Hi, I'd like you to start on a six-axis robot arm. Our customer rents sample-handling cells to sugar-beet labs for the season, then to other food plants. The arm picks up bowls 185 to 240 mm across, up to 3 kg full, tips them out, cleans off what sticks and puts them back. We'd build about 1,500 a year, each with its bowl tool and whatever stands it on the floor.

It has to carry 10 kg, tool included, with the load's centre up to 100 mm ahead of the tool mounting face and 80 mm off its axis. Reach is 1,420 mm from the base axis to the wrist centre. Benches stand nearly all round, so it needs 300° of swing. Half a turn at full stretch and full load should take 2 s at most, and turning a bowl over 1 s. Bowls go back within 0.5 mm. Keep the arm itself under 150 kg, because it moves between sites on a workshop crane. It stands on four M12 anchors on a 340 mm circle, within a 650 mm square. Drives and controls sit in our existing 200 V cabinet. Allow 1 kW on average, and there's air at 6 bar. Dust and splashes are normal, so IP54.

These units get hard use. Operators change every few weeks, and sooner or later someone runs an axis into its end stop at full speed. That should cost a small part and a few hours on site, not a casting. A bowl must not drop when power or air fails. And hoses or wires must not hang loose round the wrist, where it reaches in among bowls and racks.

**Design reasoning**

## What the load asks of each joint

The reach fixes what the links must add up to. With 150 mm from base axis to shoulder, a 600 mm upper arm, a 200 mm rise at the elbow and a 640 mm forearm, the wrist centre reaches 150 + 600 + √(200² + 640²) = 1,420 mm. The tool face lies 100 mm further on.

The worst holding pose is the arm stretched out level. I estimate upper arm, elbow, forearm, wrist head and load at 19, 18, 12.5, 2.5 and 10 kg, with centres 0.30, 0.65, 0.95, 1.30 and 1.47 m from the shoulder. That makes 47 kg m, or 463 N m. I allow 510 for harness, boxes and fixings. The same sum about the elbow gives 154 N m, and I allow 190. At the wrist the load's centre is √(200² + 80²) = 215 mm from J5, so it asks 21 N m.

| Axis | Holding, N m | Rated / peak, N m | Motor × ratio, before losses | Motor speed needed / available, rpm |
|---|---|---|---|---|
| J1 | none when level | 490 / 1,225 | 8 × 109.8 = 879 | 3,840 / 4,000 |
| J2 | 510 | 600 / 1,500 | 8 × 121 = 968 | 3,830 / 4,000 |
| J3 | 190 | 245 / 612 | 4 × 107.7 = 431 | 3,770 / 5,000 |
| J4 | 25, with the forearm's own offset | 36 / 100 | 0.65 × 74.7 = 49 | 4,980 / 6,000 |
| J5 | 22 | 34 / 95 | 0.65 × 75 = 49 | 5,000 / 6,000 |
| J6 | 8 | 18 / 45 | 0.65 × 49.5 = 32 | 4,950 / 6,000 |

The reducers, not the motors, limit J1 to J3. Every motor has a brake.

## An arm on one side, a wrist open in the middle

| Choice | Taken | Rejected, and why |
|---|---|---|
| Upper arm | One beam beside the centre plane | A fork: the elbow couldn't swing back past it. The elbow head reaches 79 mm from the centre plane and the beam starts at 98, so J3 gets 300° |
| Tool hoses | Down the J4 axis and out through the flange | Outside the forearm: they would sweep through the racks with every turn of J4 |
| Wrist motors | In the forearm, above the axis | Behind the elbow with nested shafts: these would fill the middle that the hoses need |
| J5 support | One crossed roller bearing above the axis | A fork with two bearings: a second cheek below, for a load of only 22 N m |

A fixed 45 mm pipe with a 41 mm bore runs through J4, and the forearm turns round it, with a plain bush to steady the pipe's front end. A 25 mm conduit slides in the pipe, passes under the wrist on the axis and leaves through the 41 mm flange bore. When J5 bends, it draws hose from a loop behind the elbow.

## Gears that survive a crash and still place a bowl

At 1,420 mm, one minute of arc is 0.41 mm. A planetary box with three minutes of play would spend 1.2 mm against the 0.5 allowed. J1 to J3 therefore get cycloidal reducers, which share a shock over many pins. J1's is hollow, so the harness rises through a 52 mm pipe bore instead of looping round the base.

The wrist needs right-angle drives that leave the middle free. Hypoid sets of ratio 32, 50 and 11 do that, each behind a spur pair. J6 crosses the J5 axis through two equal spur gears and a 3:1 bevel set. Those spur gears have 0.10 mm of backlash on a 15 mm radius: 0.10 / 15 / 3 = 2.2 mrad, or 7.6 minutes, at the flange. That is the loosest of the spur meshes, measured at the joint it drives.

J4 runs in a matched angular-contact pair of 100 mm bore. The overhang is about 100 N m, or 1 kN across that diameter.

## End stops that bend first

J2 running in at full speed brings roughly 360 J, an estimate to be tested. A rigid stop would pass that to the turret. Instead, each J2 buffer stands on a steel pin with a 17 mm neck and a 30 mm foot. At peak torque it sees 1,500 / 0.112 = 13.4 kN. At the weakest section, 24.5 mm below the load, that is 680 MPa, within the roughly 750 MPa yield of quenched 42CrMo4. In a crash the neck bends. The pin is then punched out from behind through an 8.5 mm hole.

J1 and J3 have pins on the same principle, each with an M8 thread for a puller. J1 brings more, ½ × 84 × 3.67² = 566 J; whether its 20 mm neck absorbs that before the dog rides over it must be worked out. J1's dog meets its buffer at 180° − asin(23 / 140) = 170.5°, just beyond the ±170° range.

## Materials and processes at 1,500 a year

| Pieces | Material | Process, and what it asks |
|---|---|---|
| Base | Cast iron | Sand casting with cores; 8 mm walls, raised pads for machining |
| Turret, upper arm, elbow, wrist housing and head | A356 | Sand casting, cored where hollow; drafted or round walls, bearing seats machined |
| Forearm, its cover, motor cover | A356 | Gravity die casting; open troughs that release from steel tooling |
| J4 spindle, J5 hub, tool flange | C45 | Turned, journals ground, with reliefs for the wheel |
| Ten spur gears | 16MnCr5 | Hobbed and case-hardened, only the bores ground; backlash allows for this |
| J2 and J3 stop pins; J1 stop pin | 42CrMo4; C45 | Turned, feet ground |
| Motor plates, J4 gear case, J6 bracket | 6061 | Turned or milled |
| Panels, floor plates, saddles | S235, DC01 | Laser-cut, some bent |
| Fingers, lance, scraper | Stainless 304 | Laser-cut; they work among food residue |
| J4 cable liner; head grommet | Acetal; NBR | Turned; moulded |

The upper arm is a box about 85 × 100 mm with a cable channel in its outer face. At J2's peak torque it sees about 1,500 N m / 83,000 mm³ = 18 MPa, against some 60 for A356-T6 in fatigue, so strength doesn't set its walls.

## Holding and cleaning the bowl

Suction would fail on dirty bowls and let go with the air. Two jaws with 60 mm of travel each carry rubber pads with a shallow vee, which centres the bowl. They have to hold 29 N of bowl at rest, and √(69² + 54² + 29²) = 92 N when power fails at full swing and full stretch: 69 N outward at 210°/s and 1.71 m, 54 N sideways as J1's 8 N m motor brake stops 84 kg m², and the weight. Cylinders of 20 mm bore would press with 140 N a jaw and, at a friction of 0.4, hold 2 × 0.4 × 140 = 112 N. That margin of 1.2 is too thin for a grip by friction. The gripper therefore has cylinders of 25 mm bore, which give 140 × (25 / 20)² = 219 N a jaw and hold 175 N, 1.9 times the need in that swing, for 0.7 kg more tool and a harder squeeze on the bowl. Its body is 6 mm deeper than the smaller one's, but carries jaws and fingers out with it, so a 240 mm bowl still clears it by about 3 mm. The valve is detented and sits behind a check valve, so the grip stays when power or air fails. A scraper fixed to the tool, with two 1.5 mm air jets beside it, cleans a bowl once it is set down.

## Cables that twist without rubbing

One harness runs from the rear socket through J1, then up the arm in a sleeve. A slack turn in the base shares J1's twist. The J5 and J6 cables pass J4 between the fixed pipe and a fixed acetal liner, so nothing turning touches them there. They twist through 400° in all over about 345 mm and must be torsion-rated. But that is ±580° per metre, and such cables usually bear ±180 to ±360, so the twisting length must grow or J4's range shrink.

## Assembly and service

The floor plate's anchors are countersunk, because the adapter plate lies over them. Base, J1 reducer and turret follow, then the J2 pins, the upper arm, elbow and forearm. The wrist is built and shimmed on the bench, and bolted on before its head, which would block the screwdriver. The harness goes in before the covers close. Gear rooms have grease and drain plugs. Two eyes on the turret take the crane, with the arm unbolted from its plates. It could roll about the line between them, so it needs a third lifting point off that line, and a folded pose worked out to keep its centre of mass between the three. Whether the third sling clears the motor cover must still be checked.

## Check against the brief

| Target | Verdict |
|---|---|
| 10 kg at the stated offset | Met on torque; J2 is tightest, 510 of 600 N m |
| 1,420 mm reach | Met |
| 300° swing | Met, 340° |
| Half turn in 2 s | Met by calculation: 62 kg m² from the masses above, and 22 allowed for turret and motor, take 0.63 s at 490 N m to reach 210°/s, 1.5 s in all |
| Bowl over in 1 s | Met by calculation: half a turn in 1 s needs 12.6 rad/s², at which J6's spare 10 N m turns 0.8 kg m², twice what 10 kg has 200 mm off the axis |
| 0.5 mm placing | To be tested; one minute of play in J1 alone is 0.50 mm at the bowl, 1.71 m out, so all joints' lost motion must be summed first |
| Arm under 150 kg | Met, about 130 kg; 204 kg with floor plates and tool |
| Moves on a workshop crane | Missed: on two eyes the arm can roll |
| Anchors, 650 mm square | Fit met, 570 mm plate; the anchors' pull at J2's peak torque and in a crash is still to be calculated |
| Bowls 185 to 240 mm, 3 kg | 240 mm met; 185 mm takes 58.4 of the jaws' 60 mm, which leaves 1.6 for the pads' give, so they must sit further in. Grip at full swing met by calculation, 175 N against 92, and still to be tested on wet or dirty bowls. J2 and J3 at full speed together pull 3 × (3.3² × 0.6 + 7² × 0.96) = 161 N before braking, so safe speeds with a bowl have to be worked out |
| Bowl cleaned | Not shown; scraper and jets to be tried on dried residue |
| 200 V, 1 kW average | Voltage met; power to be tested. Please confirm that the cabinet's drives give J1 and J2 12 A each |
| 6 bar air | Met, the jaws give their 219 N at 6 bar |
| IP54 | To be tested; the motor bay breathes through the J4 spindle, so I claim no more for the wrist. The pipe's front bush has an open running gap into that bay and needs a seal |
| Crash costs a small part | Missed on J4 to J6, which have no hard stops; to be tested on J1 to J3, with the hours a repair takes |
| Grip held on failure | Provided for; leakage to be tested. A hose torn past the valve would drop the bowl, so the gripper needs piloted check valves |
| No loose lines at the wrist | Met up to the flange, with sleeved or tied loops at shoulder and elbow. Missed on the tool, where short hoses need clips that hold them against the gripper, placed clear of the jaws |

Weak spots that stay open:
- J1's soft pin sees about 330 MPa at peak torque, above the 305 MPa yield of normalised C45, so it may take a set early. It needs a stronger steel or thicker neck, which the base's lug must outlast.
- With J5 and J6 both at full speed, J6's motor would need 6,050 rpm, so the controller must hold back slightly.
- The wide gripper, when it lies across the forearm, would strike it at about 110°, so J5 loses the rest of its 140°.
- The arm's harness is one piece and is replaced as one, which is no small part. It needs a plugged joint at the elbow.

The gravest: J4, J5 and J6 are limited by the controller alone, so an overrun there would strain cables or hoses. Each needs a hard stop with a small replaceable piece that acts before the lines tighten, and on J5 before the gripper can strike the forearm; J4 and J6 turn through more than a full circle, so a trailing stop or a shorter range has to be worked out for them.

The model that follows still lacks the third lifting point, the wrist stops and the tool's hose clips. Please don't release it for building until all three are in and the open points above are settled.

design.py (build123d, millimetres) builds the pieces and their assembly, and ends with product, the parts list, where each made piece names the folder of its shop programs. Its other words: bodies: what moves as one, the first standing still; joins: how the copies of a body hold; joints: a tree, each at 0 in the pose drawn; stops: copies that meet at the end of a range; couples: gears, screws, belts and cables; order: each copy with the way it comes from, and how far; show: about six seconds of the product at work; stands: false if it is held, hung or bolted down; mounted: what a wall, door or bench holds; yearly: how many are made in a year; spec: the ratings, loads, sizes and flows of such a product; drives: what moves each axis; tools: tool points with their payload; harnesses: wires and cables with their ends, holds and runs, cut to length; tolerances: datums, sizes and fits that matter, by piece. Part 1 of 4:

FILE: design.py
"""Six-axis hollow-wrist handling robot: 10 kg, 1420 mm reach, on its floor plates, with a bowl gripper."""
import itertools
import math
from functools import cache
from typing import NamedTuple

from build123d import *


# ---- Links and pose
SHOULDER_HEIGHT, SHOULDER_OFFSET = 450, 150
UPPER_ARM, ELBOW_OFFSET, FOREARM_LENGTH, FLANGE_DISTANCE = 600, 200, 640, 100
SWING, LEAN, FOLD, ROLL, BEND, TWIST = 42, -50, 47.5, -7, 12, 10
DRAFT = 1.5
PLAY, COVER_PLAY = 0.04, 0.1  # come off each pilot, and off the spigots of covers and retainers
LEAD_IN = 0.5
SHIM, CLAMP_GAP = 0.5, 0.3  # the middle grade of the shims; a steel retainer stands so far off its housing, and bears on the bearing alone
NIP = 0.02  # a clamp shim is picked so much thicker than its measured room: the gear seats on its shaft, and grips the bearing's ring too
PANEL_GASKET = 1

# ---- Ranges and hard stops
J1_RANGE, J2_RANGE, J3_RANGE, J2_OVERRUN, J3_OVERRUN = (-170, 170), (-90, 160), (-210, 90), 2, 1  # J2 and J3 meet their buffers this far past their ranges
J2_STOP_R = 112
J2_BUFFERS, J3_STOP_R, J3_BUFFER, BUFFER_D, BUFFER_HEIGHT = (93, 145), 88, -37, 30, 19
STOP_FOOT_D = 30
J2_NECK_D, J2_NECK_IN, J2_PIN_IN, J2_BUFFER_D = 17, 16, 52, 32
J3_NECK_D, J3_NECK_IN, J3_PIN_IN, J3_FOOT_D = 15, 16, 50, 24
J1_STOP_R, STOP_SEAT = 140, 222
STOP_PIN_D, STOP_PIN_IN, STOP_PIN_OUT = 20, 80, 40
STOP_LUG, STOP_GUSSET = [(112, -68, 0), (170, -22, 30), (170, 22, 30), (112, 68, 0)], (60, 150)  # the lug runs into the wall between these heights
DOG_X, DOG_BLADE, DOG_FOOT, DOG_FOOT_THICK, DOG_UNDER = (-146, -113), 16, 68, 10, 242

# ---- Floor plates and base
FLOOR_SIDE, FLOOR_THICK, ADAPTER_SIDE, ADAPTER_THICK = 570, 18, 385, 20
STUD_SQUARE, STUD_TOP, FOOT_SQUARE, FOOT_THICK = 306, 53, 232, 20
BASE_TOP, BASE_DECK, BASE_WALL, BASE_RADII, BASE_FLAT = 238, 215, 8, (142, 132), 131
STOP_PAD, STOP_PAD_WIDTH = [(106, BASE_DECK, 0), (106, 135, 20), (125, 95, 0), (125, BASE_DECK, 0)], 140  # thickens the wall behind the J1 stop
J1_SEAT, J1_CASE_CIRCLE, J1_CASE_HOLES = 235, 204, range(-168, 180, 15)
# Old grease leaves the J1 reducer by its bore and its cranks, past a flat of the pipe's flange, into a gallery and out by the drain
J1_PIPE_D, J1_PIPE_FLANGE, J1_PIPE_FLAT, GALLERY, DRAIN_R, DRAIN_Y, DRAIN_Z = 56, (76, 8), 28.5, (112, 4), 50, 126, 224
TURRET_SCREWS = (-153, -123, -78, -63, -3, 12, 27, 57, 72, 87, 132, 177)  # twelve of the reducer's 24 even holes; two lie under the J1 motor
PANEL_X, PANEL_Z, PANEL_SIZE, WINDOW_SIZE, PANEL_PAD = -126, 115, (136, 150), (112, 126), (34, 200)
SOCKET_AT, BATTERY_AT, AIR_AT, EARTH_AT = (-34, 98), (24, 148), (24, 85), (-41, 169)  # y, z on the panel
SHEET, STOUT_SHEET, PANEL_THICK = 2, 3, 5

# ---- Turret
DISC_R, DISC_UNDER, CASE_SEAT, DECK, CAST_DECK = 135, 275, 278, 338, 343
MOTOR_PAD, SILL_PAD, SILL_PAD_Y = (-110, 30, 62, 172), (-100, DECK, -26, DECK + 21), -64  # machined
GEAR_ROOM_D, GEAR_ROOM_TOP, J1_GEAR_Z, J1_MOTOR_ANGLE = 170, 316, 300, 110
CARRIER_Y, BOSS_Y, WALL_Y, BACK_Y = -95, -89, -75, -20  # the same at shoulder and elbow
SHOULDER_R, SHOULDER_BULGE = 88, (191, 2)  # round the J2 reducer's flange: diameter, forward of the axis
LABEL_PAD, SCREW_SHELF = (-16, 386, 43, 500), (2, 316, 66, 340)
RIM_PADS, TURRET_BEVEL = ((43, 280, 66, 298), (-60, 281, -46, 294)), [(204, WALL_Y, 0), (240, WALL_Y, 0), (240, WALL_Y + 18, 0)]
SKIRT, SKIRT_Y = (-64, 264, 58, 280), -92
TURRET_WALL = [(-80, 300, 0), (-80, 470, 60), (-4, 575, 20), (70, 575, 20), (98, 546, 30), (238, 546, 40), (238, 400, 70), (140, 292, 20)]
TURRET_FIN = [(-100, 320, 0), (-109, 335, 10), (-124, 490, 40), (-62, 574, 40), (20, 574, 0), (20, 320, 0)]
TURRET_WINDOW = [(-86, DECK - 4, 4), (-86, 440, 4), (-40, 440, 6), (-24, 404, 6), (-24, DECK - 4, 4)]
TURRET_POCKET = [(-68, 452, 8), (-68, 468, 8), (0, 548, 8), (76, 548, 8), (52, 480, 60), (52, 412, 8), (-8, 412, 8), (-30, 452, 8)]
HARNESS_WAY = [(-36, DECK - 4, 6), (36, DECK - 4, 6), (36, 424, 6), (-36, 424, 6)]
COVER_WALL, COVER_HEM, COVER_LEAN = 4.5, 341, (0, 0, 0, 14, 45, 80)
COVER_ROWS = {  # y: outline
    BACK_Y: [(-112, 290, 0), (-124, 490, 40), (-62, 575, 40), (70, 575, 20), (98, 546, 30), (238, 546, 40), (238, 385, 50), (165, 290, 0)],
    110: [(-108, 293, 0), (-119, 486, 40), (-69, 556, 30), (48, 556, 40), (96, 536, 40), (233, 536, 40), (233, 387, 46), (161, 293, 0)],
    165: [(-106, 295, 0), (-115, 475, 40), (-76, 529, 30), (40, 529, 40), (92, 515, 40), (228, 515, 40), (228, 388, 42), (157, 295, 0)],
    180: [(-99, 296, 0), (-107, 471, 35), (-73, 517, 25), (39, 517, 35), (91, 506, 45), (220, 506, 35), (220, 390, 35), (149, 296, 0)],
    187: [(-85, 297, 0), (-93, 466, 25), (-66, 503, 15), (38, 503, 25), (90, 492, 55), (206, 492, 25), (206, 394, 25), (133, 297, 0)]}

# ---- Upper arm: radius at the shoulder, half the waist, radius at the elbow
ARM_INNER_Y, ARM_OUTER_Y, ARM_PAD_Y = -98, -198, -92
ARM_INNER, ARM_OUTER, ARM_FLARE = (88, 46, 70), (58, 39, 52), 16
SHOULDER_FACE_Y, ELBOW_FACE_Y, CHANNEL_WIDTH, CHANNEL_FLOOR_Y = -128, -156, 40, -157
ARM_CORE_HOLES = (180, 325, 470)
ARM_COVER = [(-22, 125, 3), (22, 125, 3), (37, 195, 20), (37, 530, 10), (30, 552, 3), (-30, 552, 3), (-37, 530, 10), (-37, 195, 20)]
ARM_TIES, TIE_SPAN = (159, 185, 249, 472, 524), 32
ARM_MARK, ARM_PLUG = (60, 50, 79, 74), (36, 1.5)
ARM_COVER_HOLES = ((3, 19, (142, 544)), (6, 27, (228, 499)))  # spare holes: diameter, x each side, heights

# ---- Elbow housing
ELBOW_R, ELBOW_TOP, NECK_Y = 74, 80, -55
ELBOW_WEB = [(-74, -74, 73), (48, -74, 60), (184, 76, 20), (176, 112, 20), (176, 150, 4), (104, 150, 4), (104, 108, 8), (66, 105, 8), (56, ELBOW_TOP + 2.5, 4), (-46, ELBOW_TOP + 2.5, 6), (-46, 58, 4), (-74, 36, 30)]
ELBOW_CHEEK = [(-73, -73, 72), (47, -73, 60), (128, 16, 6), (84, 72, 10), (-44, 76, 6), (-44, 56, 4), (-73, 35, 30)]
HEAD_REAR, HEAD_CREASE, HEAD_FRONT, NECK_REAR, NECK_UNDER = 76, 133, 177, 105, 118
J4_BEARINGS_X, J4_PLATE_X, J4_PINION, SPINDLE_BORE, SPINDLE_TAIL = 150, 106, (128, 28), 77, 80
J4_BEARING, J4_REAR_SEAL, J4_CLAMP_GAP = (100, 125, 13), (SPINDLE_TAIL, 100, 7), 0.7  # a graded shim fills the gap, and takes the scatter of two rings' widths
J4_BEARINGS_END, J4_RETAINER_D = J4_BEARINGS_X + 2 * J4_BEARING[2], 147
J4_TRACK, J5_TRACK = 106, 75  # the shoulders of the J4 and J5 bearings, on which their seals run
LINER_D, LINER_BORE, LINER_MOUTH, LINER_END = 76, 73, 90, 223  # it stands still, so that the wrist's cables touch nothing that turns
J4_MOTOR_ANGLE, J4_MOTOR_Z, J4_CASE_Z, J4_WHEEL_ROOM, J4_NOSE = 150, 56, 64, (54, 26), (38, 17)
HEAD_BORE, GROMMET_Z, GROMMET_AT, WRIST_BUNDLE = 147, (141, 151), (88, 22), 12
NECK_RIB, HEAD_BOSS, HEAD_BAND, HEAD_HALF = (146, 106, 162, 146), (114, 280, 132, 291), (HEAD_REAR, 167, 95, 233), 78
J4_CASE = [(68, -12, 8), (180, -12, 8), (180, 80, 8), (68, 80, 8)]
PIPE_D, PASSAGE, PIPE_END, PIPE_MOUTH, PIPE_BUSH = 45, 41, 412, 49, 48

# ---- Forearm and wrist
ROOT_X, STEP_X, CHIN_X, BAY_END, WRIST_X = 185, 343, 421, 468, 502
FOREARM_HALF, FOREARM_UNDER, RIM_Z, CROWN_Z, BAY_HALF, BAY_FLOOR = 60, 24, 97, 108, 50, 28.5
J5_MOTOR_Y, J6_MOTOR_Y, WRIST_MOTOR_Z, J6_MOTOR_X, WRIST_GEAR_ANGLE = 18, -18, 59, 328, 80
WRIST_GEAR_ROOM = [(-32, 45, 8), (10, 45, 8), (49, 66, 12), (49, 97.5, 14), (-41, 97.5, 14), (-41, 66, 12)]
GEAR_ROOM_X, SHAFT_BEARING, SHAFT_SEAL, LEDGE_X, LEDGE_Y = 476.5, (10, 19, 5), (10, 17, 3), (325, 359), 24
UPPER_WRIST_Y, UPPER_WRIST_Z, NOTCH_X = (-20, 0, 20), 102.5, 474
USER_PAD_X = (225, 320)
WRIST_R, WRIST_UNDER, WRIST_NECK_Z, WRIST_FLANGE_X = 57, 48, 58, 520
LID_Z, LID_SLOPE, LID_THICK = 91.5, 12, 6
WRIST_LID = [(-57, -22, 6), (-30, -56, 10), (26, -56, 20), (57, -22, 20), (57, 22, 20), (26, 56, 20), (-30, 56, 10), (-57, 22, 6)]
HEAD_R, HEAD_UNDER, HUB_SEAT, HEAD_TOP = 56, 21, 44.5, 47
NOSE_R, NOSE_REAR, NOSE_FRONT = 46, 30, 68
J5_BEARING, J5_BEARING_Z, HUB_TOP, J6_BEARING = (70, 86, 8), (55, 63), 61, (60, 76, 8)
IDLER_FLOOR, AXLE_Z, AXLE_SIZE, BEVEL_ROOM_X, J6_REAR_SEAL = 28.4, 24, (6, 35), 38.5, (45, 52, 4)
GUIDE_Z, GUIDE_WIDTH, GUIDE_LEGS = -20, 28, (26, 16)
TOOL_CIRCLE, TOOL_PILOT = 56, 65

# ---- Spur gears: module, teeth
J1_PINION, J1_WHEEL = (1.5, 32), (1.5, 108)
MOTOR_PINION, J4_WHEEL, WRIST_WHEEL, TRANSFER = (1, 18), (1, 42), (1, 27), (1.5, 20)
BACKLASH, TRANSFER_BACKLASH = 0.04, 0.05  # off each gear, for flanks that are hobbed and case-hardened
TRANSFER_Z, CROSS_BEARING, CROSS_BEARINGS_Z = 35, (10, 26, 8), (48, 56, 64)
SPLINES, SPLINE_ROOT, SPLINE_D, SPLINE_WIDTH = 6, 8.5, 10, 2.5  # straight-sided, to SAE J499 fit 6B; centred on the root
SHAFT_SHORT = 0.3  # a shaft ends so far inside its gear, so that the end screw clamps the gear
J4_SPAN, WRIST_SPAN, PINION_BEARING = 42, 92, (12, 32, 10)  # over each hypoid pinion's two bearings, of which the front one lies right behind the head
WHEEL_Z, THREAD_Z, LOCKNUT, PINION_WAY = -21, -8, (12, 18, 6), 20
CAP_THICK, CAP_BORE, CAP_SCREW_R = 5, 26, 21  # the plates that clamp the outer rings
J4_HYPOID, J5_HYPOID, J6_HYPOID, J6_BEVEL = 32, 50, 11, 3
J6_NECK = 9  # the J6 pinion's neck passes over the tips of the J5 ring's teeth, which stand 1.5 above its pitch face

# ---- Tool
FINGER = [(65, -96, 3), (82, -96, 3), (114, -144, 40), (184, -159, 60), (212, -152, 4), (214, -168, 4), (166, -182, 80), (106, -164, 60), (65, -132, 3)]
FINGER_PAD = [(114, -138, 3), (186, -153, 20), (216, -146.5, 3), (218, -169, 3), (166, -184, 80), (104, -165, 3)]
PAD_THICK, PAD_SCREWS = 10, [(124, 157), (151, 164), (178, 167), (203, 162)]
LANCE = [(4, 4, 4), (40, 4, 6), (52, -36, 20), (252, -238, 6), (252, -272, 6), (226, -272, 10), (4, -30, 10)]
SCRAPER = [(146, -190, 4), (166, -186, 4), (254, -240, 4), (254, -296, 0), (184, -296, 0), (184, -280, 10)]
NOZZLE_AT, NOZZLE_SIDE, NOZZLE_THICK, LANCE_Y, LANCE_THICK = (233, -252), 42, 24, -32, 8
AIR_WAYS, AIR_WAY_Z, FITTING_HEIGHT, COLLAR_RIM = (-5, 5), 16, 12, 46
NOZZLE_BEVEL, JET_D, JET_TILT, AIR_WAY_DEPTH = 2, 1.5, 45, 36  # the jets leave square to the lower bevel, and pass outside the scraper's lip
JETS = [Pos(NOZZLE_AT[0] + x, NOZZLE_AT[1] - (NOZZLE_SIDE - NOZZLE_BEVEL) / 2, NOZZLE_THICK - NOZZLE_BEVEL / 2) * Rot(JET_TILT, 0, 0) for x in AIR_WAYS]
NOZZLE_PORTS = [(NOZZLE_AT[0] + x, LANCE_Y - LANCE_THICK - SHEET - AIR_WAY_Z, NOZZLE_AT[1] + NOZZLE_SIDE / 2) for x in AIR_WAYS]
GRIPPER_Z, JAW_Y, JAW_Z, JAW_STROKE, GRIPPER_BED, LANCE_FLAT = 10, 114, 34, 60, FLANGE_DISTANCE + 13, FLANGE_DISTANCE + 3


class Reducer(NamedTuple):
    """A two-stage cycloidal reducer, by its diameters; z = 0 is the carrier's face."""
    flange: float
    flange_z: tuple
    case: float
    carrier: float
    bore: float
    pins: float
    cranks: float
    sun: float
    bolts: float
    bolt: int
    ratio: float
    gear_z: float = 43  # where the cranks' gears begin
    module: float = 1


class Motor(NamedTuple):
    """A servo motor; z = 0 is its flange, the shaft points up."""
    side: float
    flange: float
    pilot: float
    circle: float
    stator: float
    brake: float
    encoder: float
    cap: float
    shaft: float
    shaft_length: float
    key: float


RV1 = Reducer(222, (5, 43), 182, 160, 66, 169, 124, 72.6, 136, 12, 32.54, 55)
RV2 = Reducer(183, (38, 50), 158, 136, 36, 144, 72, 18, 108, 12, 121)  # 1 + 40 pins x 54 / 18 teeth
RV3 = Reducer(133, (28, 46), 108, 88, 16, 96, 41.25, 11.25, 68, 10, 107.67, module=0.75)  # 1 + 40 pins x 40 / 15 teeth
LARGE = Motor(130, 12, 110, 145, 110, 38, 34, 80, 19, 38, 6)
MEDIUM = Motor(90, 10, 80, 100, 90, 35, 32, 70, 14, 38, 5)
SMALL = Motor(60, 10, 50, 70, 58, 27, 20, 48, 8, 22, 2)  # ordered with a tapped face flange and a reduced, keyed shaft end
MOTOR_FACE, CASE_END = 93, 54  # from a carrier's face to its motor's flange, and to the end of its case
INPUT_TEETH = (40.5, 50)  # from the motor's flange: ahead of its shaft's end
PILOT_HEIGHT, J2_PLATE_STEP = 3, (159, 66)


def centres(a, b):
    return a[0] * (a[1] + b[1]) / 2


def polar(radius, angle, about=(0, 0)):
    return about[0] + radius * math.cos(math.radians(angle)), about[1] + radius * math.sin(math.radians(angle))


J1_MOTOR = polar(centres(J1_PINION, J1_WHEEL), J1_MOTOR_ANGLE)
J4_MOTOR = polar(centres(MOTOR_PINION, J4_WHEEL), J4_MOTOR_ANGLE, J4_PINION)
J5_PINION = polar(centres(MOTOR_PINION, WRIST_WHEEL), WRIST_GEAR_ANGLE, (J5_MOTOR_Y, WRIST_MOTOR_Z))
J6_PINION = polar(centres(MOTOR_PINION, WRIST_WHEEL), WRIST_GEAR_ANGLE, (J6_MOTOR_Y, WRIST_MOTOR_Z))
IDLER_X = centres(TRANSFER, TRANSFER)

# ---- The links' frames
X, Y, Z, FLIP = Vector(1, 0, 0), Vector(0, 1, 0), Vector(0, 0, 1), Rot(180, 0, 0)
TURRET = Pos(0, 0, FLOOR_THICK + ADAPTER_THICK)
BASE = TURRET * Rot(0, 0, -SWING)
ARM = TURRET * Pos(SHOULDER_OFFSET, 0, SHOULDER_HEIGHT) * Rot(0, LEAN, 0)
ELBOW = ARM * Pos(0, 0, UPPER_ARM) * Rot(0, FOLD, 0)
FOREARM = ELBOW * Pos(0, 0, ELBOW_OFFSET) * Rot(ROLL, 0, 0)
WRIST = FOREARM * Pos(FOREARM_LENGTH, 0, 0)
HEAD = WRIST * Rot(0, 0, BEND)
FLANGE = HEAD * Rot(TWIST, 0, 0)
TOOL = FLANGE * Pos(FLANGE_DISTANCE, 0, 0)


def facing(frame, origin, axis, turn=0):
    """A place in a frame whose z points along axis, turned about it."""
    return frame * Plane(origin, x_dir=Y if axis.X else X, z_dir=axis).location * Rot(0, 0, turn)


def circle_of(diameter, angles, z=0):
    """Points on a pitch circle: at these angles, or so many, evenly spaced and astride the x axis."""
    angles = [(k + 0.5) * 360 / angles for k in range(angles)] if isinstance(angles, int) else angles
    return [(*polar(diameter / 2, a), z) for a in angles]


def square_of(side, z):
    return [(a * side / 2, b * side / 2, z) for a in (-1, 1) for b in (-1, 1)]


J1_OUT, J1_IN = BASE * Pos(0, 0, J1_SEAT), TURRET * Pos(0, 0, J1_SEAT)
J2_OUT, J2_IN = facing(ARM, (0, CARRIER_Y, 0), Y), facing(TURRET, (SHOULDER_OFFSET, CARRIER_Y, SHOULDER_HEIGHT), Y)
J3_OUT, J3_IN = facing(ARM, (0, CARRIER_Y, UPPER_ARM), Y), facing(ELBOW, (0, CARRIER_Y, 0), Y)
J4_IN, J4_OUT = facing(ELBOW, (0, 0, ELBOW_OFFSET), X), facing(FOREARM, (0, 0, 0), X)
J6_IN, J6_OUT = facing(HEAD, (0, 0, 0), X), facing(FLANGE, (0, 0, 0), X)
MOTOR_AT = {
    1: facing(TURRET, (*J1_MOTOR, DECK), -Z),
    2: facing(J2_IN, (0, 0, MOTOR_FACE), -Z, 180),
    3: facing(J3_IN, (0, 0, MOTOR_FACE), -Z, 90),
    4: facing(ELBOW, (*J4_MOTOR, J4_MOTOR_Z), Z, 180),
    5: facing(FOREARM, (BAY_END, J5_MOTOR_Y, WRIST_MOTOR_Z), X, 90),
    6: facing(FOREARM, (J6_MOTOR_X, J6_MOTOR_Y, WRIST_MOTOR_Z), X)}
ROTOR_AT = {n: MOTOR_AT[n] * Rot(0, 0, turn) for n, turn in  # a pinion's first tooth points at its wheel
            {1: 180 - J1_MOTOR_ANGLE, 2: 0, 3: 0, 4: J4_MOTOR_ANGLE, 5: WRIST_GEAR_ANGLE - 90, 6: WRIST_GEAR_ANGLE}.items()}
SUN_AT = TURRET * Rot(0, 0, J1_MOTOR_ANGLE + 180 / J1_WHEEL[1])
LONG_SHAFT_X = GEAR_ROOM_X - 8
LONG_SHAFT_AT = ROTOR_AT[6] * Pos(0, 0, LONG_SHAFT_X - J6_MOTOR_X)
PINION_AT = {  # z = 0 is the outer face of the first bearing, which the shim lifts out of its bore
    4: facing(ELBOW, (*J4_PINION, J4_CASE_Z + J4_WHEEL_ROOM[1] - SHIM), Z, J4_MOTOR_ANGLE + 180 / J4_WHEEL[1]),
    5: facing(FOREARM, (WRIST_X - SHIM, *J5_PINION), X, WRIST_GEAR_ANGLE),
    6: facing(FOREARM, (WRIST_X - SHIM, *J6_PINION), X, WRIST_GEAR_ANGLE)}
J4_CAP_AT = ELBOW * Pos(*J4_PINION, J4_CASE_Z + J4_WHEEL_ROOM[1] - SHIM - CAP_THICK)
WRIST_CAP_AT = facing(FOREARM, (WRIST_X - SHIM - CAP_THICK, (J5_PINION[0] + J6_PINION[0]) / 2, J5_PINION[1]), X)
GUIDE_AT = facing(HEAD, (NOSE_REAR, 0, GUIDE_Z), -X)
GROMMET_HOLE = Pos(*GROMMET_AT, sum(GROMMET_Z) / 2) * Rot(-40, 0, 0)  # in the elbow; it leans the way the cables sweep round the pipe
IDLER_AT = HEAD * Pos(IDLER_X, 0, 0) * Rot(0, 0, 180 / TRANSFER[1])
LID_AT = WRIST * Pos(0, 0, LID_Z) * Rot(0, LID_SLOPE, 0)
PANEL_AT = facing(BASE, (PANEL_X - PANEL_GASKET - PANEL_THICK, 0, 0), X)
SADDLE_AT = {"elbow": facing(ELBOW, (141, NECK_Y, 79), -Y, 135), "turret": facing(TURRET, (18, BACK_Y - 40, 480), Y, -90),
             "base": PANEL_AT * Pos(-15, 94, PANEL_THICK) * Rot(0, 0, -90)}
CLIP_AT = {"turret": TURRET * Pos(-86, -72, DECK), "elbow": facing(J4_IN, (57, 0, J4_PLATE_X - 4), -Z, 180), "box": J3_IN * Pos(0, -53, MOTOR_FACE) * Rot(0, 0, -90),
           "forearm": FOREARM * Pos(J6_MOTOR_X + 5.5, 41, BAY_FLOOR + 8) * Rot(0, 0, -90)}
CLIPS = {"turret": ("turret", 39, 34), "elbow": ("elbow", WRIST_BUNDLE, 13), "box": ("elbow", 6, 11), "forearm": ("forearm", WRIST_BUNDLE, 13)}  # body, bore, reach

# ---- Static seals. The other machined joints of the grease rooms are closed with anaerobic flange sealant,
# and the forearm's and the elbow's covers are bedded in silicone; neither film is drawn
GROOVE_WIDTH, GROOVE_DEPTH = 2.8, 1.55
MOTOR_RECESS = PILOT_HEIGHT + GROOVE_DEPTH
ON_PILOT, ON_CASE = Pos(0, 0, PILOT_HEIGHT) * FLIP, Pos(0, 0, CASE_END) * FLIP
O_RINGS = {  # of cord 2: the bore, then each copy's body and the face that presses it
    "J1 carrier": (150, ("base", J1_OUT)),
    "J1 pipe": (62, ("base", J1_OUT * Pos(0, 0, -J1_PIPE_FLANGE[1]))),
    "J1 case": (185, ("turret", TURRET * Pos(0, 0, CASE_SEAT) * FLIP)),
    "J2 carrier": (126, ("upper arm", J2_OUT)),
    "J2 case": (RV2.case - 4, ("turret", J2_IN * ON_CASE)),
    "J3 carrier": (80, ("upper arm", J3_OUT)),
    "J3 case": (RV3.case - 4, ("elbow", J3_IN * ON_CASE)),
    "Large pilot": (LARGE.pilot - 4, ("turret", MOTOR_AT[1] * ON_PILOT), ("turret", MOTOR_AT[2] * ON_PILOT)),
    "Medium pilot": (MEDIUM.pilot - 4, ("elbow", MOTOR_AT[3] * ON_PILOT)),
    "Small pilot": (SMALL.pilot - 4, ("elbow", MOTOR_AT[4] * ON_PILOT), ("forearm", MOTOR_AT[5] * ON_PILOT))}

# ---- Screws. Cap screws are class 12.9. All but the earth screws and those of the plastic boxes are set with medium thread lock,
# which also seals the plugs, heads and through holes in the grease rooms
PITCH = {3: 0.5, 4: 0.7, 5: 0.8, 6: 1, 8: 1.25, 10: 1.5, 12: 1.75, 16: 2}
CLEARANCE = {3: 3.4, 4: 4.5, 5: 5.5, 6: 6.6, 8: 9, 10: 11, 12: 13, 16: 18}
COUNTERBORE = {3: 6.5, 4: 8, 5: 10, 6: 11, 8: 14, 10: 20, 12: 19, 16: 34}
CAP_HEAD = {3: 5.5, 4: 7, 5: 8.5, 6: 10, 8: 13, 10: 16, 12: 18}
CAP, BUTTON, FLANGED, SUNK, HEX, STUD = "ISO4762", "ISO7380", "flanged button screw", "ISO10642", "ISO4017", "ROD"


class Screws(NamedTuple):
    """Like screws: points lie under the heads, axis points out of the work, grip is what they pass before their thread."""
    body: str
    frame: Location
    points: list
    axis: Vector
    size: int
    length: float
    grip: float
    through: tuple = ()
    into: str = ""
    sink: float = 0  # depth of the counterbore
    kind: str = CAP
    open_at: float = 0  # the tapped hole runs out at this depth
    seat: float = 0  # a counterbore of another diameter than the usual


BOLT_SPREAD = 15
CARRIER_BOLTS = [a + b for a in (60, 180, 300) for b in (-BOLT_SPREAD, BOLT_SPREAD)]
SADDLE_SCREWS = [(x, 16, STOUT_SHEET) for x in (-11, 11)]
TIP = SMALL.shaft_length
TOOTHED, EARTH_GRIP = 0.6, 1.6  # a toothed washer, and the same with a ring terminal on it
SCREWS = {
    "Floor stud": Screws("base", BASE, square_of(STUD_SQUARE, STUD_TOP), Z, 16, 90, STUD_TOP + ADAPTER_THICK, ("Adapter plate",), "Floor plate", kind=STUD, open_at=FLOOR_THICK),
    "Foot bolt": Screws("base", BASE, square_of(FOOT_SQUARE, FOOT_THICK + 1), Z, 16, 40, FOOT_THICK + 1, ("Base",), "Adapter plate", kind=HEX, open_at=ADAPTER_THICK),
    "Panel screw": Screws("base", PANEL_AT, [(y, PANEL_Z + z, 0) for y in (-62, 62) for z in (-66, 0, 66)], -Z, 4, 12, PANEL_THICK + PANEL_GASKET, ("Connector panel", "Panel gasket"), "Base"),
    "Socket screw": Screws("base", PANEL_AT, [(SOCKET_AT[0] + y, SOCKET_AT[1] + z, -4) for y in (-16, 16) for z in (-51.5, 51.5)], -Z, 4, 8, 4, ("Base socket",), "Connector panel", open_at=PANEL_THICK),
    "Earth screw": Screws("base", PANEL_AT, [(*EARTH_AT, PANEL_THICK + EARTH_GRIP)], Z, 5, 8, EARTH_GRIP, (), "Connector panel", open_at=PANEL_THICK),
    "Arm earth screw": Screws("upper arm", ARM, [(-10, CHANNEL_FLOOR_Y - EARTH_GRIP, 574)], -Y, 5, 12, EARTH_GRIP, (), "Upper arm", kind=BUTTON),
    "Battery box screw": Screws("base", PANEL_AT, [(BATTERY_AT[0] + 18 * k, BATTERY_AT[1] + 33.5 * k, -2) for k in (-1, 1)], -Z, 4, 6, 2, ("Battery box",), "Connector panel", kind=BUTTON, open_at=PANEL_THICK),
    "Battery lid screw": Screws("base", PANEL_AT, [(BATTERY_AT[0], BATTERY_AT[1] + z, -4) for z in (-35, 35)], -Z, 4, 8, 4, ("Battery lid", "Battery box"), "Connector panel", open_at=PANEL_THICK),
    "J1 dog screw": Screws("turret", TURRET, [(-130, y, CASE_SEAT + 20) for y in (-13, 13)], Z, 10, 30, 20, ("Turret",), "J1 dog", 40, open_at=16, seat=17),
    "J1 carrier bolt": Screws("base", J1_OUT, circle_of(RV1.bolts, CARRIER_BOLTS, 39), Z, 12, 55, 39, ("J1 carrier",), "Base", 13, open_at=J1_SEAT - BASE_DECK),
    "Turret screw": Screws("turret", TURRET, circle_of(J1_CASE_CIRCLE, TURRET_SCREWS, 312), Z, 10, 55, 312 - CASE_SEAT, ("Turret",), "J1 pin ring", 32),
    "J1 motor screw": Screws("turret", MOTOR_AT[1], circle_of(LARGE.circle, 4, -LARGE.flange), -Z, 8, 25, LARGE.flange, ("Large stator",), "Turret"),
    "J1 pinion screw": Screws("J1 rotor", ROTOR_AT[1], [(0, 0, LARGE.shaft_length + 2)], Z, 6, 16, 2, (), "Large rotor"),
    "J2 carrier bolt": Screws("upper arm", J2_OUT, circle_of(RV2.bolts, CARRIER_BOLTS, 39), Z, 12, 60, 39, ("J2 carrier",), "Upper arm", 13),
    "J2 case screw": Screws("turret", J2_IN, circle_of(171, 16, J2_PLATE_STEP[1]), Z, 6, 40, 28, ("J2 motor plate", "J2 pin ring"), "Turret"),
    "J2 motor screw": Screws("turret", MOTOR_AT[2], circle_of(LARGE.circle, 4, -LARGE.flange), -Z, 8, 25, LARGE.flange, (), "J2 motor plate"),
    "J2 pinion screw": Screws("J2 rotor", ROTOR_AT[2], [(0, 0, INPUT_TEETH[1])], Z, 6, 25, INPUT_TEETH[1] - LARGE.shaft_length),
    "Motor cover screw": Screws("turret", TURRET, [(x, -6, 574.4) for x in (8, 58)], Z, 5, 16, 4, ("Motor cover",), "Turret", kind=SUNK),
    "Turret clip screw": Screws("turret", CLIP_AT["turret"], [(0, 0, 2)], Z, 6, 12, 2, (), "Turret"),
    "J1 grease plug": Screws("turret", TURRET, [(x, 18, DECK) for x in (44, -62)], Z, 8, 8, 0, (), "Turret", 6, BUTTON, DECK - GEAR_ROOM_TOP, 20),
    "J1 drain plug": Screws("base", BASE, [(0, DRAIN_Y, DRAIN_Z)], Y, 10, 12, 0, (), "Base", 2, BUTTON, DRAIN_Y - DRAIN_R + 5),
    "J2 grease plug": Screws("upper arm", ARM, [(ARM_PLUG[0], SHOULDER_FACE_Y + ARM_PLUG[1], 0)], -Y, 8, 8, 0, (), "Upper arm", kind=BUTTON, open_at=CARRIER_Y - SHOULDER_FACE_Y),
    "J3 grease plug": Screws("upper arm", ARM, [(0, ELBOW_FACE_Y, UPPER_ARM)], -Y, 8, 8, 0, (), "Upper arm", kind=BUTTON, open_at=CARRIER_Y - ELBOW_FACE_Y),
    "J2 drain plug": Screws("turret", J2_IN, [(0, 71, MOTOR_FACE)], Z, 6, 8, 0, (), "J2 motor plate", kind=BUTTON, open_at=35),
    "J3 drain plug": Screws("elbow", J3_IN, [(0, 51.5, MOTOR_FACE)], Z, 6, 16, 0, (), "J3 motor plate", kind=BUTTON),
    "J4 grease plug": Screws("elbow", ELBOW, [(124, 76.5, ELBOW_OFFSET)], Y, 8, 8, 0, (), "Elbow housing", 2, BUTTON, 14, 20),
    "J4 drain plug": Screws("elbow", ELBOW, [(145, J4_PINION[1], J4_MOTOR_Z)], -Z, 6, 8, 0, (), "J4 motor plate", kind=BUTTON, open_at=J4_CASE_Z - J4_MOTOR_Z),
    "Wrist drain plug": Screws("wrist head", HEAD, [(-10, 0, HEAD_UNDER + 3.5)], -Z, 6, 6, 0, (), "Wrist head", 3.5, BUTTON, 6.5),
    "Arm cover screw": Screws("upper arm", ARM, [(x, ARM_OUTER_Y - SHEET, z) for x in (-27, 27) for z in (212, 515)], -Y, 6, 12, SHEET, ("Arm cable cover",), "Upper arm"),
    "J3 carrier bolt": Screws("upper arm", J3_OUT, circle_of(RV3.bolts, CARRIER_BOLTS, 41), Z, RV3.bolt, 60, 41, ("J3 carrier",), "Upper arm", 11, seat=17),
    "J3 case screw": Screws("elbow", J3_IN, circle_of(121, 16, 72), Z, 6, 55, 44, ("J3 motor plate", "J3 pin ring"), "Elbow housing", MOTOR_FACE - 72, seat=10.4),
    "J3 motor screw": Screws("elbow", MOTOR_AT[3], circle_of(MEDIUM.circle, 4, -MEDIUM.flange), -Z, 6, 20, MEDIUM.flange, ("Medium stator",), "J3 motor plate"),
    "J3 pinion screw": Screws("J3 rotor", ROTOR_AT[3], [(0, 0, INPUT_TEETH[1])], Z, 5, 25, INPUT_TEETH[1] - MEDIUM.shaft_length, (), "Medium rotor"),
    "Elbow saddle screw": Screws("elbow", SADDLE_AT["elbow"], SADDLE_SCREWS, Z, 4, 10, STOUT_SHEET, ("Cable saddle",), "Elbow housing", kind=BUTTON),
    "Turret saddle screw": Screws("turret", SADDLE_AT["turret"], SADDLE_SCREWS, Z, 4, 10, STOUT_SHEET, (), "Turret", kind=BUTTON),
    "Base saddle screw": Screws("base", SADDLE_AT["base"], SADDLE_SCREWS, Z, 4, 8, STOUT_SHEET, (), "Connector panel", kind=BUTTON, open_at=PANEL_THICK),
    "Elbow clip screw": Screws("elbow", CLIP_AT["elbow"], [(0, 0, 2)], Z, 4, 8, 2, (), "J4 seal plate", kind=FLANGED),
    "Box clip screw": Screws("elbow", CLIP_AT["box"], [(0, 0, 2)], Z, 4, 10, 2, (), "J3 motor plate", kind=FLANGED),
    "Forearm clip screw": Screws("forearm", CLIP_AT["forearm"], [(0, 0, 2)], Z, 5, 20, 10, ("J6 motor bracket",), "Forearm"),
    "J4 retainer screw": Screws("elbow", J4_IN, circle_of(136, 8, HEAD_FRONT + 3), Z, 4, 12, 3, ("J4 retainer",), "Elbow housing", 4),
    "Forearm screw": Screws("forearm", J4_OUT, circle_of(89, 12, 142), -Z, 5, 55, ROOT_X - 142, ("J4 ring gear", "J4 spindle"), "Forearm"),
    "Seal plate screw": Screws("elbow", J4_IN, circle_of(137, 6, J4_PLATE_X - 4), -Z, 4, 12, 4, ("J4 seal plate",), "Elbow housing"),
    "Rear cover screw": Screws("elbow", J4_IN, [(a * y, z, HEAD_REAR - SHEET) for a in (-1, 1) for y, z in ((72, -33), (72, 33), (29, 80))], -Z, 4, 8, SHEET, ("Elbow rear cover",), "Elbow housing", kind=BUTTON),
    "Collar screw": Screws("elbow", J4_IN, circle_of(58, (90, 200, 340), HEAD_REAR - SHEET), -Z, 4, 8, SHEET, ("Elbow rear cover",), "Pipe collar", kind=BUTTON, open_at=8),
    "J4 motor screw": Screws("elbow", MOTOR_AT[4], circle_of(SMALL.circle, 4, 3), Z, 5, 12, 3, ("J4 motor plate",), "Small stator", 5, open_at=SMALL.flange),
    "J4 case screw": Screws("elbow", ELBOW, [(x, y, J4_MOTOR_Z) for x, y in ((112, -4), (168, -4), (168, 62), (142, 64))], -Z, 6, 70, NECK_UNDER - J4_MOTOR_Z, ("J4 motor plate", "J4 gear case"), "Elbow housing"),
    "Guard screw": Screws("elbow", ELBOW, [(x, 80 + STOUT_SHEET, 100) for x in (84, 120)], Y, 4, 10, STOUT_SHEET, ("J4 motor guard",), "J4 gear case", kind=BUTTON),
    "J4 bearing screw": Screws("elbow", J4_CAP_AT, circle_of(2 * CAP_SCREW_R, 3), -Z, 4, 16, CAP_THICK + SHIM, ("J4 bearing cap",), "J4 gear case"),
    "Wrist bearing screw": Screws("forearm", WRIST_CAP_AT, [(k * y, k * z, 0) for k in (-1, 1) for y, z in ((J5_MOTOR_Y + CAP_SCREW_R, 0), (0, 10.5))], -Z, 4, 16, CAP_THICK + SHIM,
                                  ("Wrist bearing cap",), "Wrist housing"),
    "J4 pinion screw": Screws("J4 rotor", ROTOR_AT[4], [(0, 0, TIP)], Z, 4, 8, 0, (), "Small rotor", kind=FLANGED),
    "J5 pinion screw": Screws("J5 rotor", ROTOR_AT[5], [(0, 0, TIP)], Z, 4, 8, 0, kind=FLANGED),
    "J6 pinion screw": Screws("J6 rotor", LONG_SHAFT_AT, [(0, 0, TIP)], Z, 4, 8, 0, (), "J6 drive shaft", kind=FLANGED),
    **{f"J{n} wheel screw": Screws(f"J{n} pinion", PINION_AT[n], [(0, 0, WHEEL_Z)], -Z, 4, 8, SHAFT_SHORT, (), f"J{n} hypoid pinion", kind=FLANGED) for n in (4, 5, 6)},
    "Transfer gear screw": Screws("J6 cross shaft", HEAD, [(0, 0, TRANSFER_Z - 1)], -Z, 4, 8, 1 + SHAFT_SHORT, (), "J6 ring gear", kind=BUTTON),
    "J5 motor screw": Screws("forearm", MOTOR_AT[5], circle_of(SMALL.circle, 4, 4), Z, 5, 12, 4, ("Forearm",), "", 30),
    "J6 motor screw": Screws("forearm", MOTOR_AT[6], circle_of(SMALL.circle, 4, 8), Z, 5, 16, 8, ("J6 motor bracket",), "", 18, seat=9),
    "Bracket screw": Screws("forearm", FOREARM, [(J6_MOTOR_X + x, y, BAY_FLOOR + 8) for x, y in ((18, -35), (18, 41))], Z, 4, 16, 8, ("J6 motor bracket",), "Forearm"),
    "Upper wrist screw": Screws("forearm", FOREARM, [(NOTCH_X, y, UPPER_WRIST_Z) for y in UPPER_WRIST_Y], -X, 5, 40, WRIST_X - NOTCH_X, ("Forearm",), "Wrist housing"),
    "Lower wrist screw": Screws("forearm", FOREARM, [(WRIST_FLANGE_X, y, z) for y, z in ((-51.5, 39), (-24, 34), (51.5, 39))], X, 5, 30, WRIST_FLANGE_X - WRIST_X, ("Wrist housing",), "Forearm"),
    "Forearm cover screw": Screws("forearm", FOREARM, [(x, y, RIM_Z + 2.5) for x in (228, 294, 360, 426) for y in (-54, 54)], Z, 4, 10, 2.5, ("Forearm cover",), "Forearm", 6, BUTTON, seat=11),
    "Blanking screw": Screws("forearm", FOREARM, [(x, -58.5, z) for x in (234, 311) for z in (17, 55)], -Y, 6, 8, 0, (), "Forearm", 3, BUTTON, 11, 12),
    "Keel screw": Screws("forearm", FOREARM, [(STEP_X + 9, -56.5, -5)], -Y, 4, 6, 0, (), "Forearm", 3, BUTTON, seat=9),
    "Crown screw": Screws("forearm", FOREARM, [(BAY_END - 8, y, RIM_Z + 7) for y in (-30, 30)], Z, 4, 6, 0, (), "Forearm cover", 4, BUTTON, 7, 9),
    "J5 retainer screw": Screws("forearm", WRIST, circle_of(95, range(0, 360, 45), WRIST_UNDER + 3.2), -Z, 3, 10, 3.8 + CLAMP_GAP, ("J5 retainer",), "Wrist housing", 3.2),
    "J5 ring screw": Screws("wrist head", HEAD, circle_of(42, 8, 67), Z, 4, 12, 67 - HUB_TOP, ("J5 ring gear",), "J5 hub", kind=SUNK),
    "Head screw": Screws("wrist head", HEAD, circle_of(58, (70, 125, 180, 235, 290), HEAD_UNDER + 5.5), -Z, 5, 25, 18, ("Wrist head",), "J5 hub", 5.5),
    "Wrist cover screw": Screws("forearm", LID_AT, circle_of(101, (22, 64, 112, 135, 225, 248, 296, 338), 2.5), Z, 4, 10, 2.5, ("Wrist cover",), "Wrist housing", 3.5),
    "Wrist grease plug": Screws("forearm", LID_AT, [(3, 34, LID_THICK)], Z, 10, 6, 0, (), "Wrist cover", kind=FLANGED, open_at=LID_THICK),
    "Wrist vent screw": Screws("forearm", LID_AT, [(x, y, LID_THICK) for x, y in ((-28, 0), (40, 0), (24, -32), (24, 32))], Z, 5, 6, 0, (), "Wrist cover", kind=BUTTON, open_at=LID_THICK),
    "Guide screw": Screws("wrist head", GUIDE_AT, [(y, 10, SHEET) for y in (-8, 8)], Z, 3, 6, SHEET, ("Conduit guide",), "Wrist head"),
    "Bevel ring screw": Screws("flange", J6_OUT, circle_of(52, range(0, 360, 45), NOSE_FRONT - 21), -Z, 3, 20, 14, ("J6 bevel ring",), "Tool flange", 9, seat=6),
    "J6 retainer screw": Screws("wrist head", J6_IN, circle_of(83, 8, NOSE_FRONT + 18), Z, 3, 25, 18, ("J6 retainer",), "Wrist head", 6),
    "Box screw": Screws("elbow", ELBOW, [(x, -38, ELBOW_TOP + 3) for x in (-34, 34)], Z, 5, 12, 3, ("Terminal box",), "Elbow housing"),
    "Box lid screw": Screws("elbow", ELBOW, [(x, y, 180) for x in (-58, 42) for y in (-56, 12)], Z, 4, 10, 2, ("Box lid",), "Terminal box", 2, BUTTON),
    "Valve screw": Screws("elbow", J4_IN, [(y, 10, HEAD_REAR) for y in (42, 62)], Z, 4, 10, SHEET, ("Elbow rear cover",), "Valve block"),
    "Tool screw": Screws("flange", J6_OUT, circle_of(TOOL_CIRCLE, (67.5, 112.5, 247.5, 292.5), FLANGE_DISTANCE + 8), Z, 4, 16, 8, ("Tool adapter",), "Tool flange", 40),
    "Gripper screw": Screws("flange", TOOL, [(x, y, GRIPPER_Z + 32) for x in (23, 41) for y in (-26, 26)], Z, 5, 40, 32, ("Gripper body",), "Tool adapter", 28),
    "Lance screw": Screws("flange", TOOL, [(x, LANCE_Y - LANCE_THICK, -7) for x in (14, 32)], -Y, 5, 16, LANCE_THICK, ("Lance",), "Tool adapter", open_at=14),
    "Nozzle screw": Screws("flange", TOOL, [(NOZZLE_AT[0] + x, LANCE_Y - LANCE_THICK - 18, NOZZLE_AT[1] - 6) for x in (-13, 13)], -Y, 4, 25, 18, ("Nozzle", "Scraper"), "Lance", 8, open_at=LANCE_THICK),
    "Near finger screw": Screws("near jaw", TOOL, [(74, -JAW_Y + y, 22) for y in (-9, 9)], -Z, 5, 16, 6, ("Finger",), "Gripper jaw", open_at=12),
    "Far finger screw": Screws("far jaw", TOOL, [(74, JAW_Y + y, 22) for y in (-9, 9)], -Z, 5, 16, 6),
    "Near pad screw": Screws("near jaw", TOOL, [(x, -y, 12) for x, y in PAD_SCREWS], -Z, 4, 16, PAD_THICK, ("Finger pad",), "Finger", kind=FLANGED, open_at=6),
    "Far pad screw": Screws("far jaw", TOOL, [(x, y, 12) for x, y in PAD_SCREWS], -Z, 4, 16, PAD_THICK, kind=FLANGED),
}
EYES = [(198, -47, 545), (-121, -42, 334)]
J3_PIN = facing(J3_IN, (*polar(J3_STOP_R, J3_BUFFER), WALL_Y - CARRIER_Y), -Z)
OTHER_HOLES = [  # for the floor's anchors, the nozzle's fittings, the air union, the lifting eyes, brackets, the stop pins' pullers, and the rest of the flange's and the J1 reducer's circles
    Screws("base", BASE, circle_of(340, range(0, 360, 90), -ADAPTER_THICK), Z, 12, 120, FLOOR_THICK, ("Floor plate",), kind=SUNK),
    Screws("flange", TOOL, NOZZLE_PORTS, Z, 5, 10, 0, (), "Nozzle"),
    Screws("base", PANEL_AT, [(*AIR_AT, 0)], -Z, 12, 18, 0, (), "Connector panel", open_at=PANEL_THICK),
    Screws("turret", TURRET, EYES, Z, 8, 13, 0, (), "Turret", 2, seat=22),
    Screws("turret", TURRET, [(-120, -61, 334.6), (-120, -79, 334.1), (170, -47, 545.4)], Z, 6, 8, 0, (), "Turret"),
    Screws("elbow", ELBOW, [(x, WALL_Y, 68) for x in (-36, 36)], -Y, 4, 6, 0, (), "Elbow housing"),
    Screws("base", BASE, [(J1_STOP_R, 0, STOP_SEAT + STOP_PIN_OUT)], Z, 8, 10, 0, (), "J1 stop pin"),
    Screws("elbow", J3_PIN, [(0, 0, BUFFER_HEIGHT)], Z, 8, 10, 0, (), "J3 stop pin"),
    Screws("turret", TURRET, circle_of(J1_CASE_CIRCLE, [a for a in J1_CASE_HOLES if a not in TURRET_SCREWS], CASE_SEAT), Z, 10, 21, 0, (), "J1 pin ring"),
    Screws("flange", J6_OUT, circle_of(TOOL_CIRCLE, (22.5, 157.5, 202.5, 337.5), FLANGE_DISTANCE), Z, 4, 8, 0, (), "Tool flange")]

DOWELS = [  # body, the middle of a pin 4 x 10, the piece below it, the piece above it
    *[("forearm", facing(FOREARM, (WRIST_X, y, 52), X), "Forearm", "Wrist housing") for y in (-48, 50)],
    *[("elbow", ELBOW * Pos(x, y, NECK_UNDER), "J4 gear case", "Elbow housing") for x, y in ((150, -2), (114, 60))],
    ("flange", J6_OUT * Pos(0, TOOL_CIRCLE / 2, FLANGE_DISTANCE), "Tool flange", "Tool adapter"),
    *[("elbow", ELBOW * Pos(x, y, J4_CASE_Z), "J4 motor plate", "J4 gear case") for x, y in ((152, -2), (158, 72))],
    *[("forearm", FOREARM * Pos(J6_MOTOR_X + x, y, BAY_FLOOR), "Forearm", "J6 motor bracket") for x, y in ((6, -33), (6, 30))]]
CARRIER_PIN, CARRIER_PIN_IN, CARRIER_PIN_AT = (8, 20), 12, J3_OUT * Pos(RV3.bolts / 2, 0, 0)  # keeps J3's mastering through an emergency stop
RING_PIN, RING_PIN_IN, RING_PINS = (6, 12), 6.5, circle_of(54, (90, 270), HUB_TOP)  # carry J5's torque from its ring gear to the hub
DIAMOND_PLAY, CARRIER_PIN_LAND, RING_PIN_LAND = 0.03, 1, 1.5  # the least play of a diamond pin's head in its H7 hole, and the width of its lands


class Bore(NamedTuple):
    """A round hole that starts at a place and runs down its z."""
    at: Location
    kind: str  # clear, seat, cone, ream, bore, core or tap
    d: float
    depth: float
    through: bool = False


AXLE_SEAT = Pos(IDLER_X, 0, J5_BEARING_Z[0])
J2_PINS = [facing(J2_IN, at, -Z) for at in circle_of(2 * J2_STOP_R, J2_BUFFERS, WALL_Y - CARRIER_Y)]
PLAIN_HOLES = {  # seats of pins, and ways for grease and air. The idler's axle is borne at both ends; a punch reaches the J2 and J3 pins from behind
    "Wrist head": [Bore(Pos(IDLER_X, 0, IDLER_FLOOR), "ream", AXLE_SIZE[0] + PLAY, IDLER_FLOOR - AXLE_Z)],
    "J5 hub": [Bore(Pos(IDLER_X, 0, HUB_TOP), "seat", AXLE_SIZE[0] + 0.5, HUB_TOP - J5_BEARING_Z[0]), Bore(AXLE_SEAT, "ream", AXLE_SIZE[0] - 0.02, J5_BEARING_Z[0] - HUB_SEAT, True),
               *[Bore(Pos(at), "ream", RING_PIN[0] - 0.02, RING_PIN_IN) for at in RING_PINS]],
    "J5 ring gear": [Bore(Pos(at) * FLIP, "ream", RING_PIN[0], 67 - HUB_TOP, True) for at in RING_PINS],
    "Base": [Bore(Pos(J1_STOP_R, 0, STOP_SEAT), "bore", STOP_FOOT_D, STOP_PIN_IN), Bore(Pos(0, DRAIN_R, J1_SEAT), "core", 8.5, J1_SEAT - DRAIN_Z)],
    "Turret": [hole for at in J2_PINS for hole in (Bore(TURRET.inverse() * at, "bore", STOP_FOOT_D, J2_PIN_IN), Bore(TURRET.inverse() * at, "core", 8.5, BACK_Y - WALL_Y, True))],
    "Elbow housing": [Bore(ELBOW.inverse() * J3_PIN, "bore", J3_FOOT_D, J3_PIN_IN), Bore(ELBOW.inverse() * J3_PIN, "core", 8.5, BACK_Y - WALL_Y, True)],
    "Upper arm": [Bore(ARM.inverse() * CARRIER_PIN_AT, "ream", CARRIER_PIN[0] - 0.03, CARRIER_PIN_IN)],
    "J3 carrier": [Bore(J3_OUT.inverse() * CARRIER_PIN_AT * FLIP, "ream", CARRIER_PIN[0], 9)],
    "Nozzle": [*[Bore(facing(Pos(), (NOZZLE_AT[0] + x, NOZZLE_AT[1] + NOZZLE_SIDE / 2, AIR_WAY_Z), Y), "core", 4.2, AIR_WAY_DEPTH) for x in AIR_WAYS],
               *[Bore(at, "core", JET_D, 10) for at in JETS]]}


@cache
def bores(piece):
    """All screw and dowel holes of a piece, in its own coordinates."""
    own, found = PIECES[piece].places[0][1].inverse(), list(PLAIN_HOLES.get(piece, ()))
    for s in [*SCREWS.values(), *OTHER_HOLES]:
        for at in [own * facing(s.frame, point, s.axis) for point in s.points if piece in (*s.through, s.into)]:
            if piece == (*s.through, s.into)[0] and s.sink:
                found.append(Bore(at * Pos(0, 0, s.sink), "seat", s.seat or COUNTERBORE[s.size], s.sink))
            if piece in s.through:
                found.append(Bore(at, "clear", CLEARANCE[s.size], s.grip + 0.5 * (s.kind == SUNK), True))
                found += [Bore(at * Pos(0, 0, 0.5), "cone", 2.25 * s.size + 1, 1.125 * s.size + 0.5)] * (s.kind == SUNK)
            if piece == s.into:
                mouth, thread = at * Pos(0, 0, -s.grip), s.length - s.grip + 2 * PITCH[s.size]
                right_through = 0 < s.open_at < thread + 5
                found.append(Bore(mouth, "core", s.size - PITCH[s.size], s.open_at or thread + 2 * PITCH[s.size], s.open_at > 0))
                found.append(Bore(mouth, "tap", s.size, s.open_at if right_through else thread, right_through))
    for _, at, below, above in DOWELS:
        found += [Bore(own * at * Rot(180 * (piece == above), 0, 0), "ream", 4 + PLAY * (piece == above), 6)] * (piece in (below, above))
    return found


# ---- Features
UP, DOWN = (Align.CENTER, Align.CENTER, Align.MIN), (Align.CENTER, Align.CENTER, Align.MAX)
CUT, KEEP = Mode.SUBTRACT, Mode.INTERSECT


def at_x(x):
    """Sketch plane (y, z), facing +x."""
    return Plane.YZ.offset(x)


def at_y(y):
    """Sketch plane (x, z), facing -y."""
    return Plane.XZ.offset(-y)


def at_z(z):
    return Plane.XY.offset(z)


def outline(corners, plane=Plane.XY):
    """A sketch of lines through corners (u, v, radius), with an arc in each corner that has a radius."""
    points, arcs, ends = [Vector(c[:2]) for c in corners], [], []
    for before, here, after, (_, _, radius) in zip(points[-1:] + points, points, points[1:] + points[:1], corners):
        a, b = (before - here).normalized(), (after - here).normalized()
        half = math.radians(a.get_angle(b)) / 2
        ends.append([here + way * (radius / math.tan(half)) for way in (a, b)])
        if radius:
            arcs.append(Edge.make_three_point_arc(ends[-1][0], here + (a + b).normalized() * (radius / math.sin(half) - radius), ends[-1][1]))
    lines = [Edge.make_line(p[1], q[0]) for p, q in zip(ends, ends[1:] + ends[:1])]
    return plane * Face(Wire.combine(lines + arcs)[0])


def oblong(u0, v0, u1, v1, radius=0):
    return [(u0, v0, radius), (u1, v0, radius), (u1, v1, radius), (u0, v1, radius)]


def centred(u, v, width, height, radius=0):
    return oblong(u - width / 2, v - height / 2, u + width / 2, v + height / 2, radius)


def inset(corners, by):
    """The same corners, with every side moved inward."""
    points = [Vector(c[:2]) for c in corners]
    hand = math.copysign(1, sum(a.cross(b).Z for a, b in zip(points, points[1:] + points[:1])))
    moved = []
    for before, here, after, corner in zip(points[-1:] + points, points, points[1:] + points[:1], corners):
        a, b = (here - before).normalized(), (after - here).normalized()
        to = here + Z.cross(a + b) * (hand * by / (1 + a.dot(b)))
        moved.append((to.X, to.Y, corner[2] and max(corner[2] - by * math.copysign(1, hand * a.cross(b).Z), 1)))
    return moved


def mirrored(half):
    """Corners on one side of the v axis, and their images."""
    return half + [(-u, v, r) for u, v, r in reversed(half) if u]


def prism(corners, plane, depth, draft=0, mode=Mode.ADD):
    """An outline extruded from a plane, narrowing by the draft."""
    face = outline(corners)
    if draft:
        face = face if face.normal_at().Z > 0 else face.mirror(Plane.XY)
        solid = Solid.extrude_taper(face, Z * abs(depth), draft)
        solid = solid if solid.center().Z * depth > 0 else solid.mirror(Plane.XY)
    else:
        solid = Solid.extrude(face, Z * depth)
    add(plane * solid, mode=mode)


def rod(d, plane, depth, centre=(0, 0), draft=0, mode=Mode.ADD):
    """A round boss or bore from a plane."""
    with Locations(plane.location * Pos(*centre) * Rot(180 * (depth < 0), 0, 0)):
        if draft:
            return Cone(d / 2, d / 2 - abs(depth) * math.tan(math.radians(draft)), abs(depth), align=UP, mode=mode)
        return Cylinder(d / 2, abs(depth), align=UP, mode=mode)


def seat(d, plane, depth, centre=(0, 0)):
    """A bore with its lead-in."""
    half = [(0, 0, 0), (d / 2 + LEAD_IN, 0, 0), (d / 2, math.copysign(LEAD_IN, depth), 0), (d / 2, depth, 0), (0, depth, 0)]
    add(plane * Pos(*centre) * Solid.revolve(outline(half, Plane.XZ), 360, Axis.Z), mode=CUT)


def section(outside, inside=(), edge=LEAD_IN):
    """The half section (r, z) of a round piece from its steps (diameter, from, to), each outer corner broken."""
    def side(steps):
        return [(d / 2, z) for d, z0, z1 in steps for z in (z0, z1)]
    points = [Vector(p) for p in side(outside) + side(inside or [(0, outside[0][1], outside[-1][2])])[::-1]]
    broken = []
    for before, here, after in zip(points[-1:] + points, points, points[1:] + points[:1]):
        a, b = here - before, after - here
        if edge and here.X and a.cross(b).Z > 0 and min(a.length, b.length) > 2.5 * edge:
            broken += [here - a.normalized() * edge, here + b.normalized() * edge]
        else:
            broken.append(here)
    return [(p.X, p.Y) for p in broken]


def spin(points, mode=Mode.ADD):
    """A half section (r, z) or (r, z, radius), revolved about z."""
    revolve(outline([(*p, 0)[:3] for p in points], Plane.XZ), Axis.Z, mode=mode)


def drill(piece):
    """Cuts a piece's screw and dowel holes."""
    if holes := bores(piece):
        add([h.at * Pos(0, 0, -h.depth) * (Solid.make_cone(0, h.d / 2, h.depth) if h.kind == "cone" else Solid.make_cylinder(h.d / 2, h.depth)) for h in holes], mode=CUT)


def teeth(module, count, backlash):
    """An involute spur gear's outline, 20 degrees, with a tooth on the x axis."""
    pitch = module * count / 2
    base, tip, root = pitch * math.cos(math.radians(20)), pitch + module, pitch - 1.25 * module

    def involute(r):
        angle = math.acos(min(base / r, 1))
        return math.tan(angle) - angle

    def half(r):
        return math.degrees((math.pi * module / 2 - backlash) / (2 * pitch) + involute(pitch) - involute(r))

    radii, step = (max(base, root), (max(base, root) + tip) / 2, tip), 360 / count
    with BuildLine() as tooth:
        for way in (-1, 1):
            ThreePointArc([polar(r, way * half(r)) for r in radii])
            if root < base:
                Line(polar(root, way * half(root)), polar(base, way * half(base)))
        ThreePointArc(polar(tip, -half(tip)), polar(tip, 0), polar(tip, half(tip)))
        Line(polar(root, half(root)), polar(root, step - half(root)))
    return Face(Wire.combine([edge.rotate(Axis.Z, k * step) for k in range(count) for edge in tooth.edges()], 1e-6)[0])


def base_bell(less=0):
    """The base's cone with its four flats."""
    with BuildPart() as bell:
        Cone(BASE_RADII[0] - less, BASE_RADII[1] - less, BASE_TOP, align=UP, rotation=(0, 0, 45))
        prism(centred(0, 0, 2 * (BASE_FLAT - less), 2 * (BASE_FLAT - less)), at_z(0), BASE_DECK if less else BASE_TOP, 1, KEEP)
        fillet(bell.faces().sort_by(Axis.Z)[-1].edges(), 6 if less else 2)
    return bell.part


@cache
def base_skin(stock=0):
    ear = [(126, 30, 30), (140, 62, 30), (140, 140, 26), (62, 140, 30), (30, 126, 30)]
    foot = [(*tuple(Vector(u, v).rotate(Axis.Z, turn))[:2], r) for turn in (0, 90, 180, 270) for u, v, r in ear]
    with BuildPart() as base:
        prism(foot, at_z(0), 2.5 * FOOT_THICK, 6)
        spin([(0, 0), (200, 0), (200, FOOT_THICK), (144, FOOT_THICK, 3), (138, 2.5 * FOOT_THICK), (0, 2.5 * FOOT_THICK)], KEEP)  # the ears flare into the bell
        add(base_bell())
        prism(oblong(-BASE_FLAT - 1, -73, -90, 73, 6), at_z(0), 196, 1)  # pad of the connector panel
        prism(oblong(-80, PANEL_PAD[0], 80, PANEL_PAD[1]), at_x(PANEL_X - stock), -10, mode=CUT)
        with BuildPart():
            prism(STOP_LUG, at_z(STOP_GUSSET[0]), STOP_SEAT + 2 - STOP_GUSSET[0], DRAFT)
            prism([(124, STOP_GUSSET[0], 0), (176, STOP_GUSSET[0], 0), (176, STOP_GUSSET[1], 0)], at_y(80), 160, mode=CUT)
    return base.part


def base_hollow():
    with BuildPart() as hollow:
        add(base_bell(BASE_WALL))
        prism(STOP_PAD, at_y(STOP_PAD_WIDTH / 2), STOP_PAD_WIDTH, mode=CUT)
        prism(centred(0, PANEL_Z, *WINDOW_SIZE, 9), at_x(PANEL_X - 2), 22)
    return hollow.part
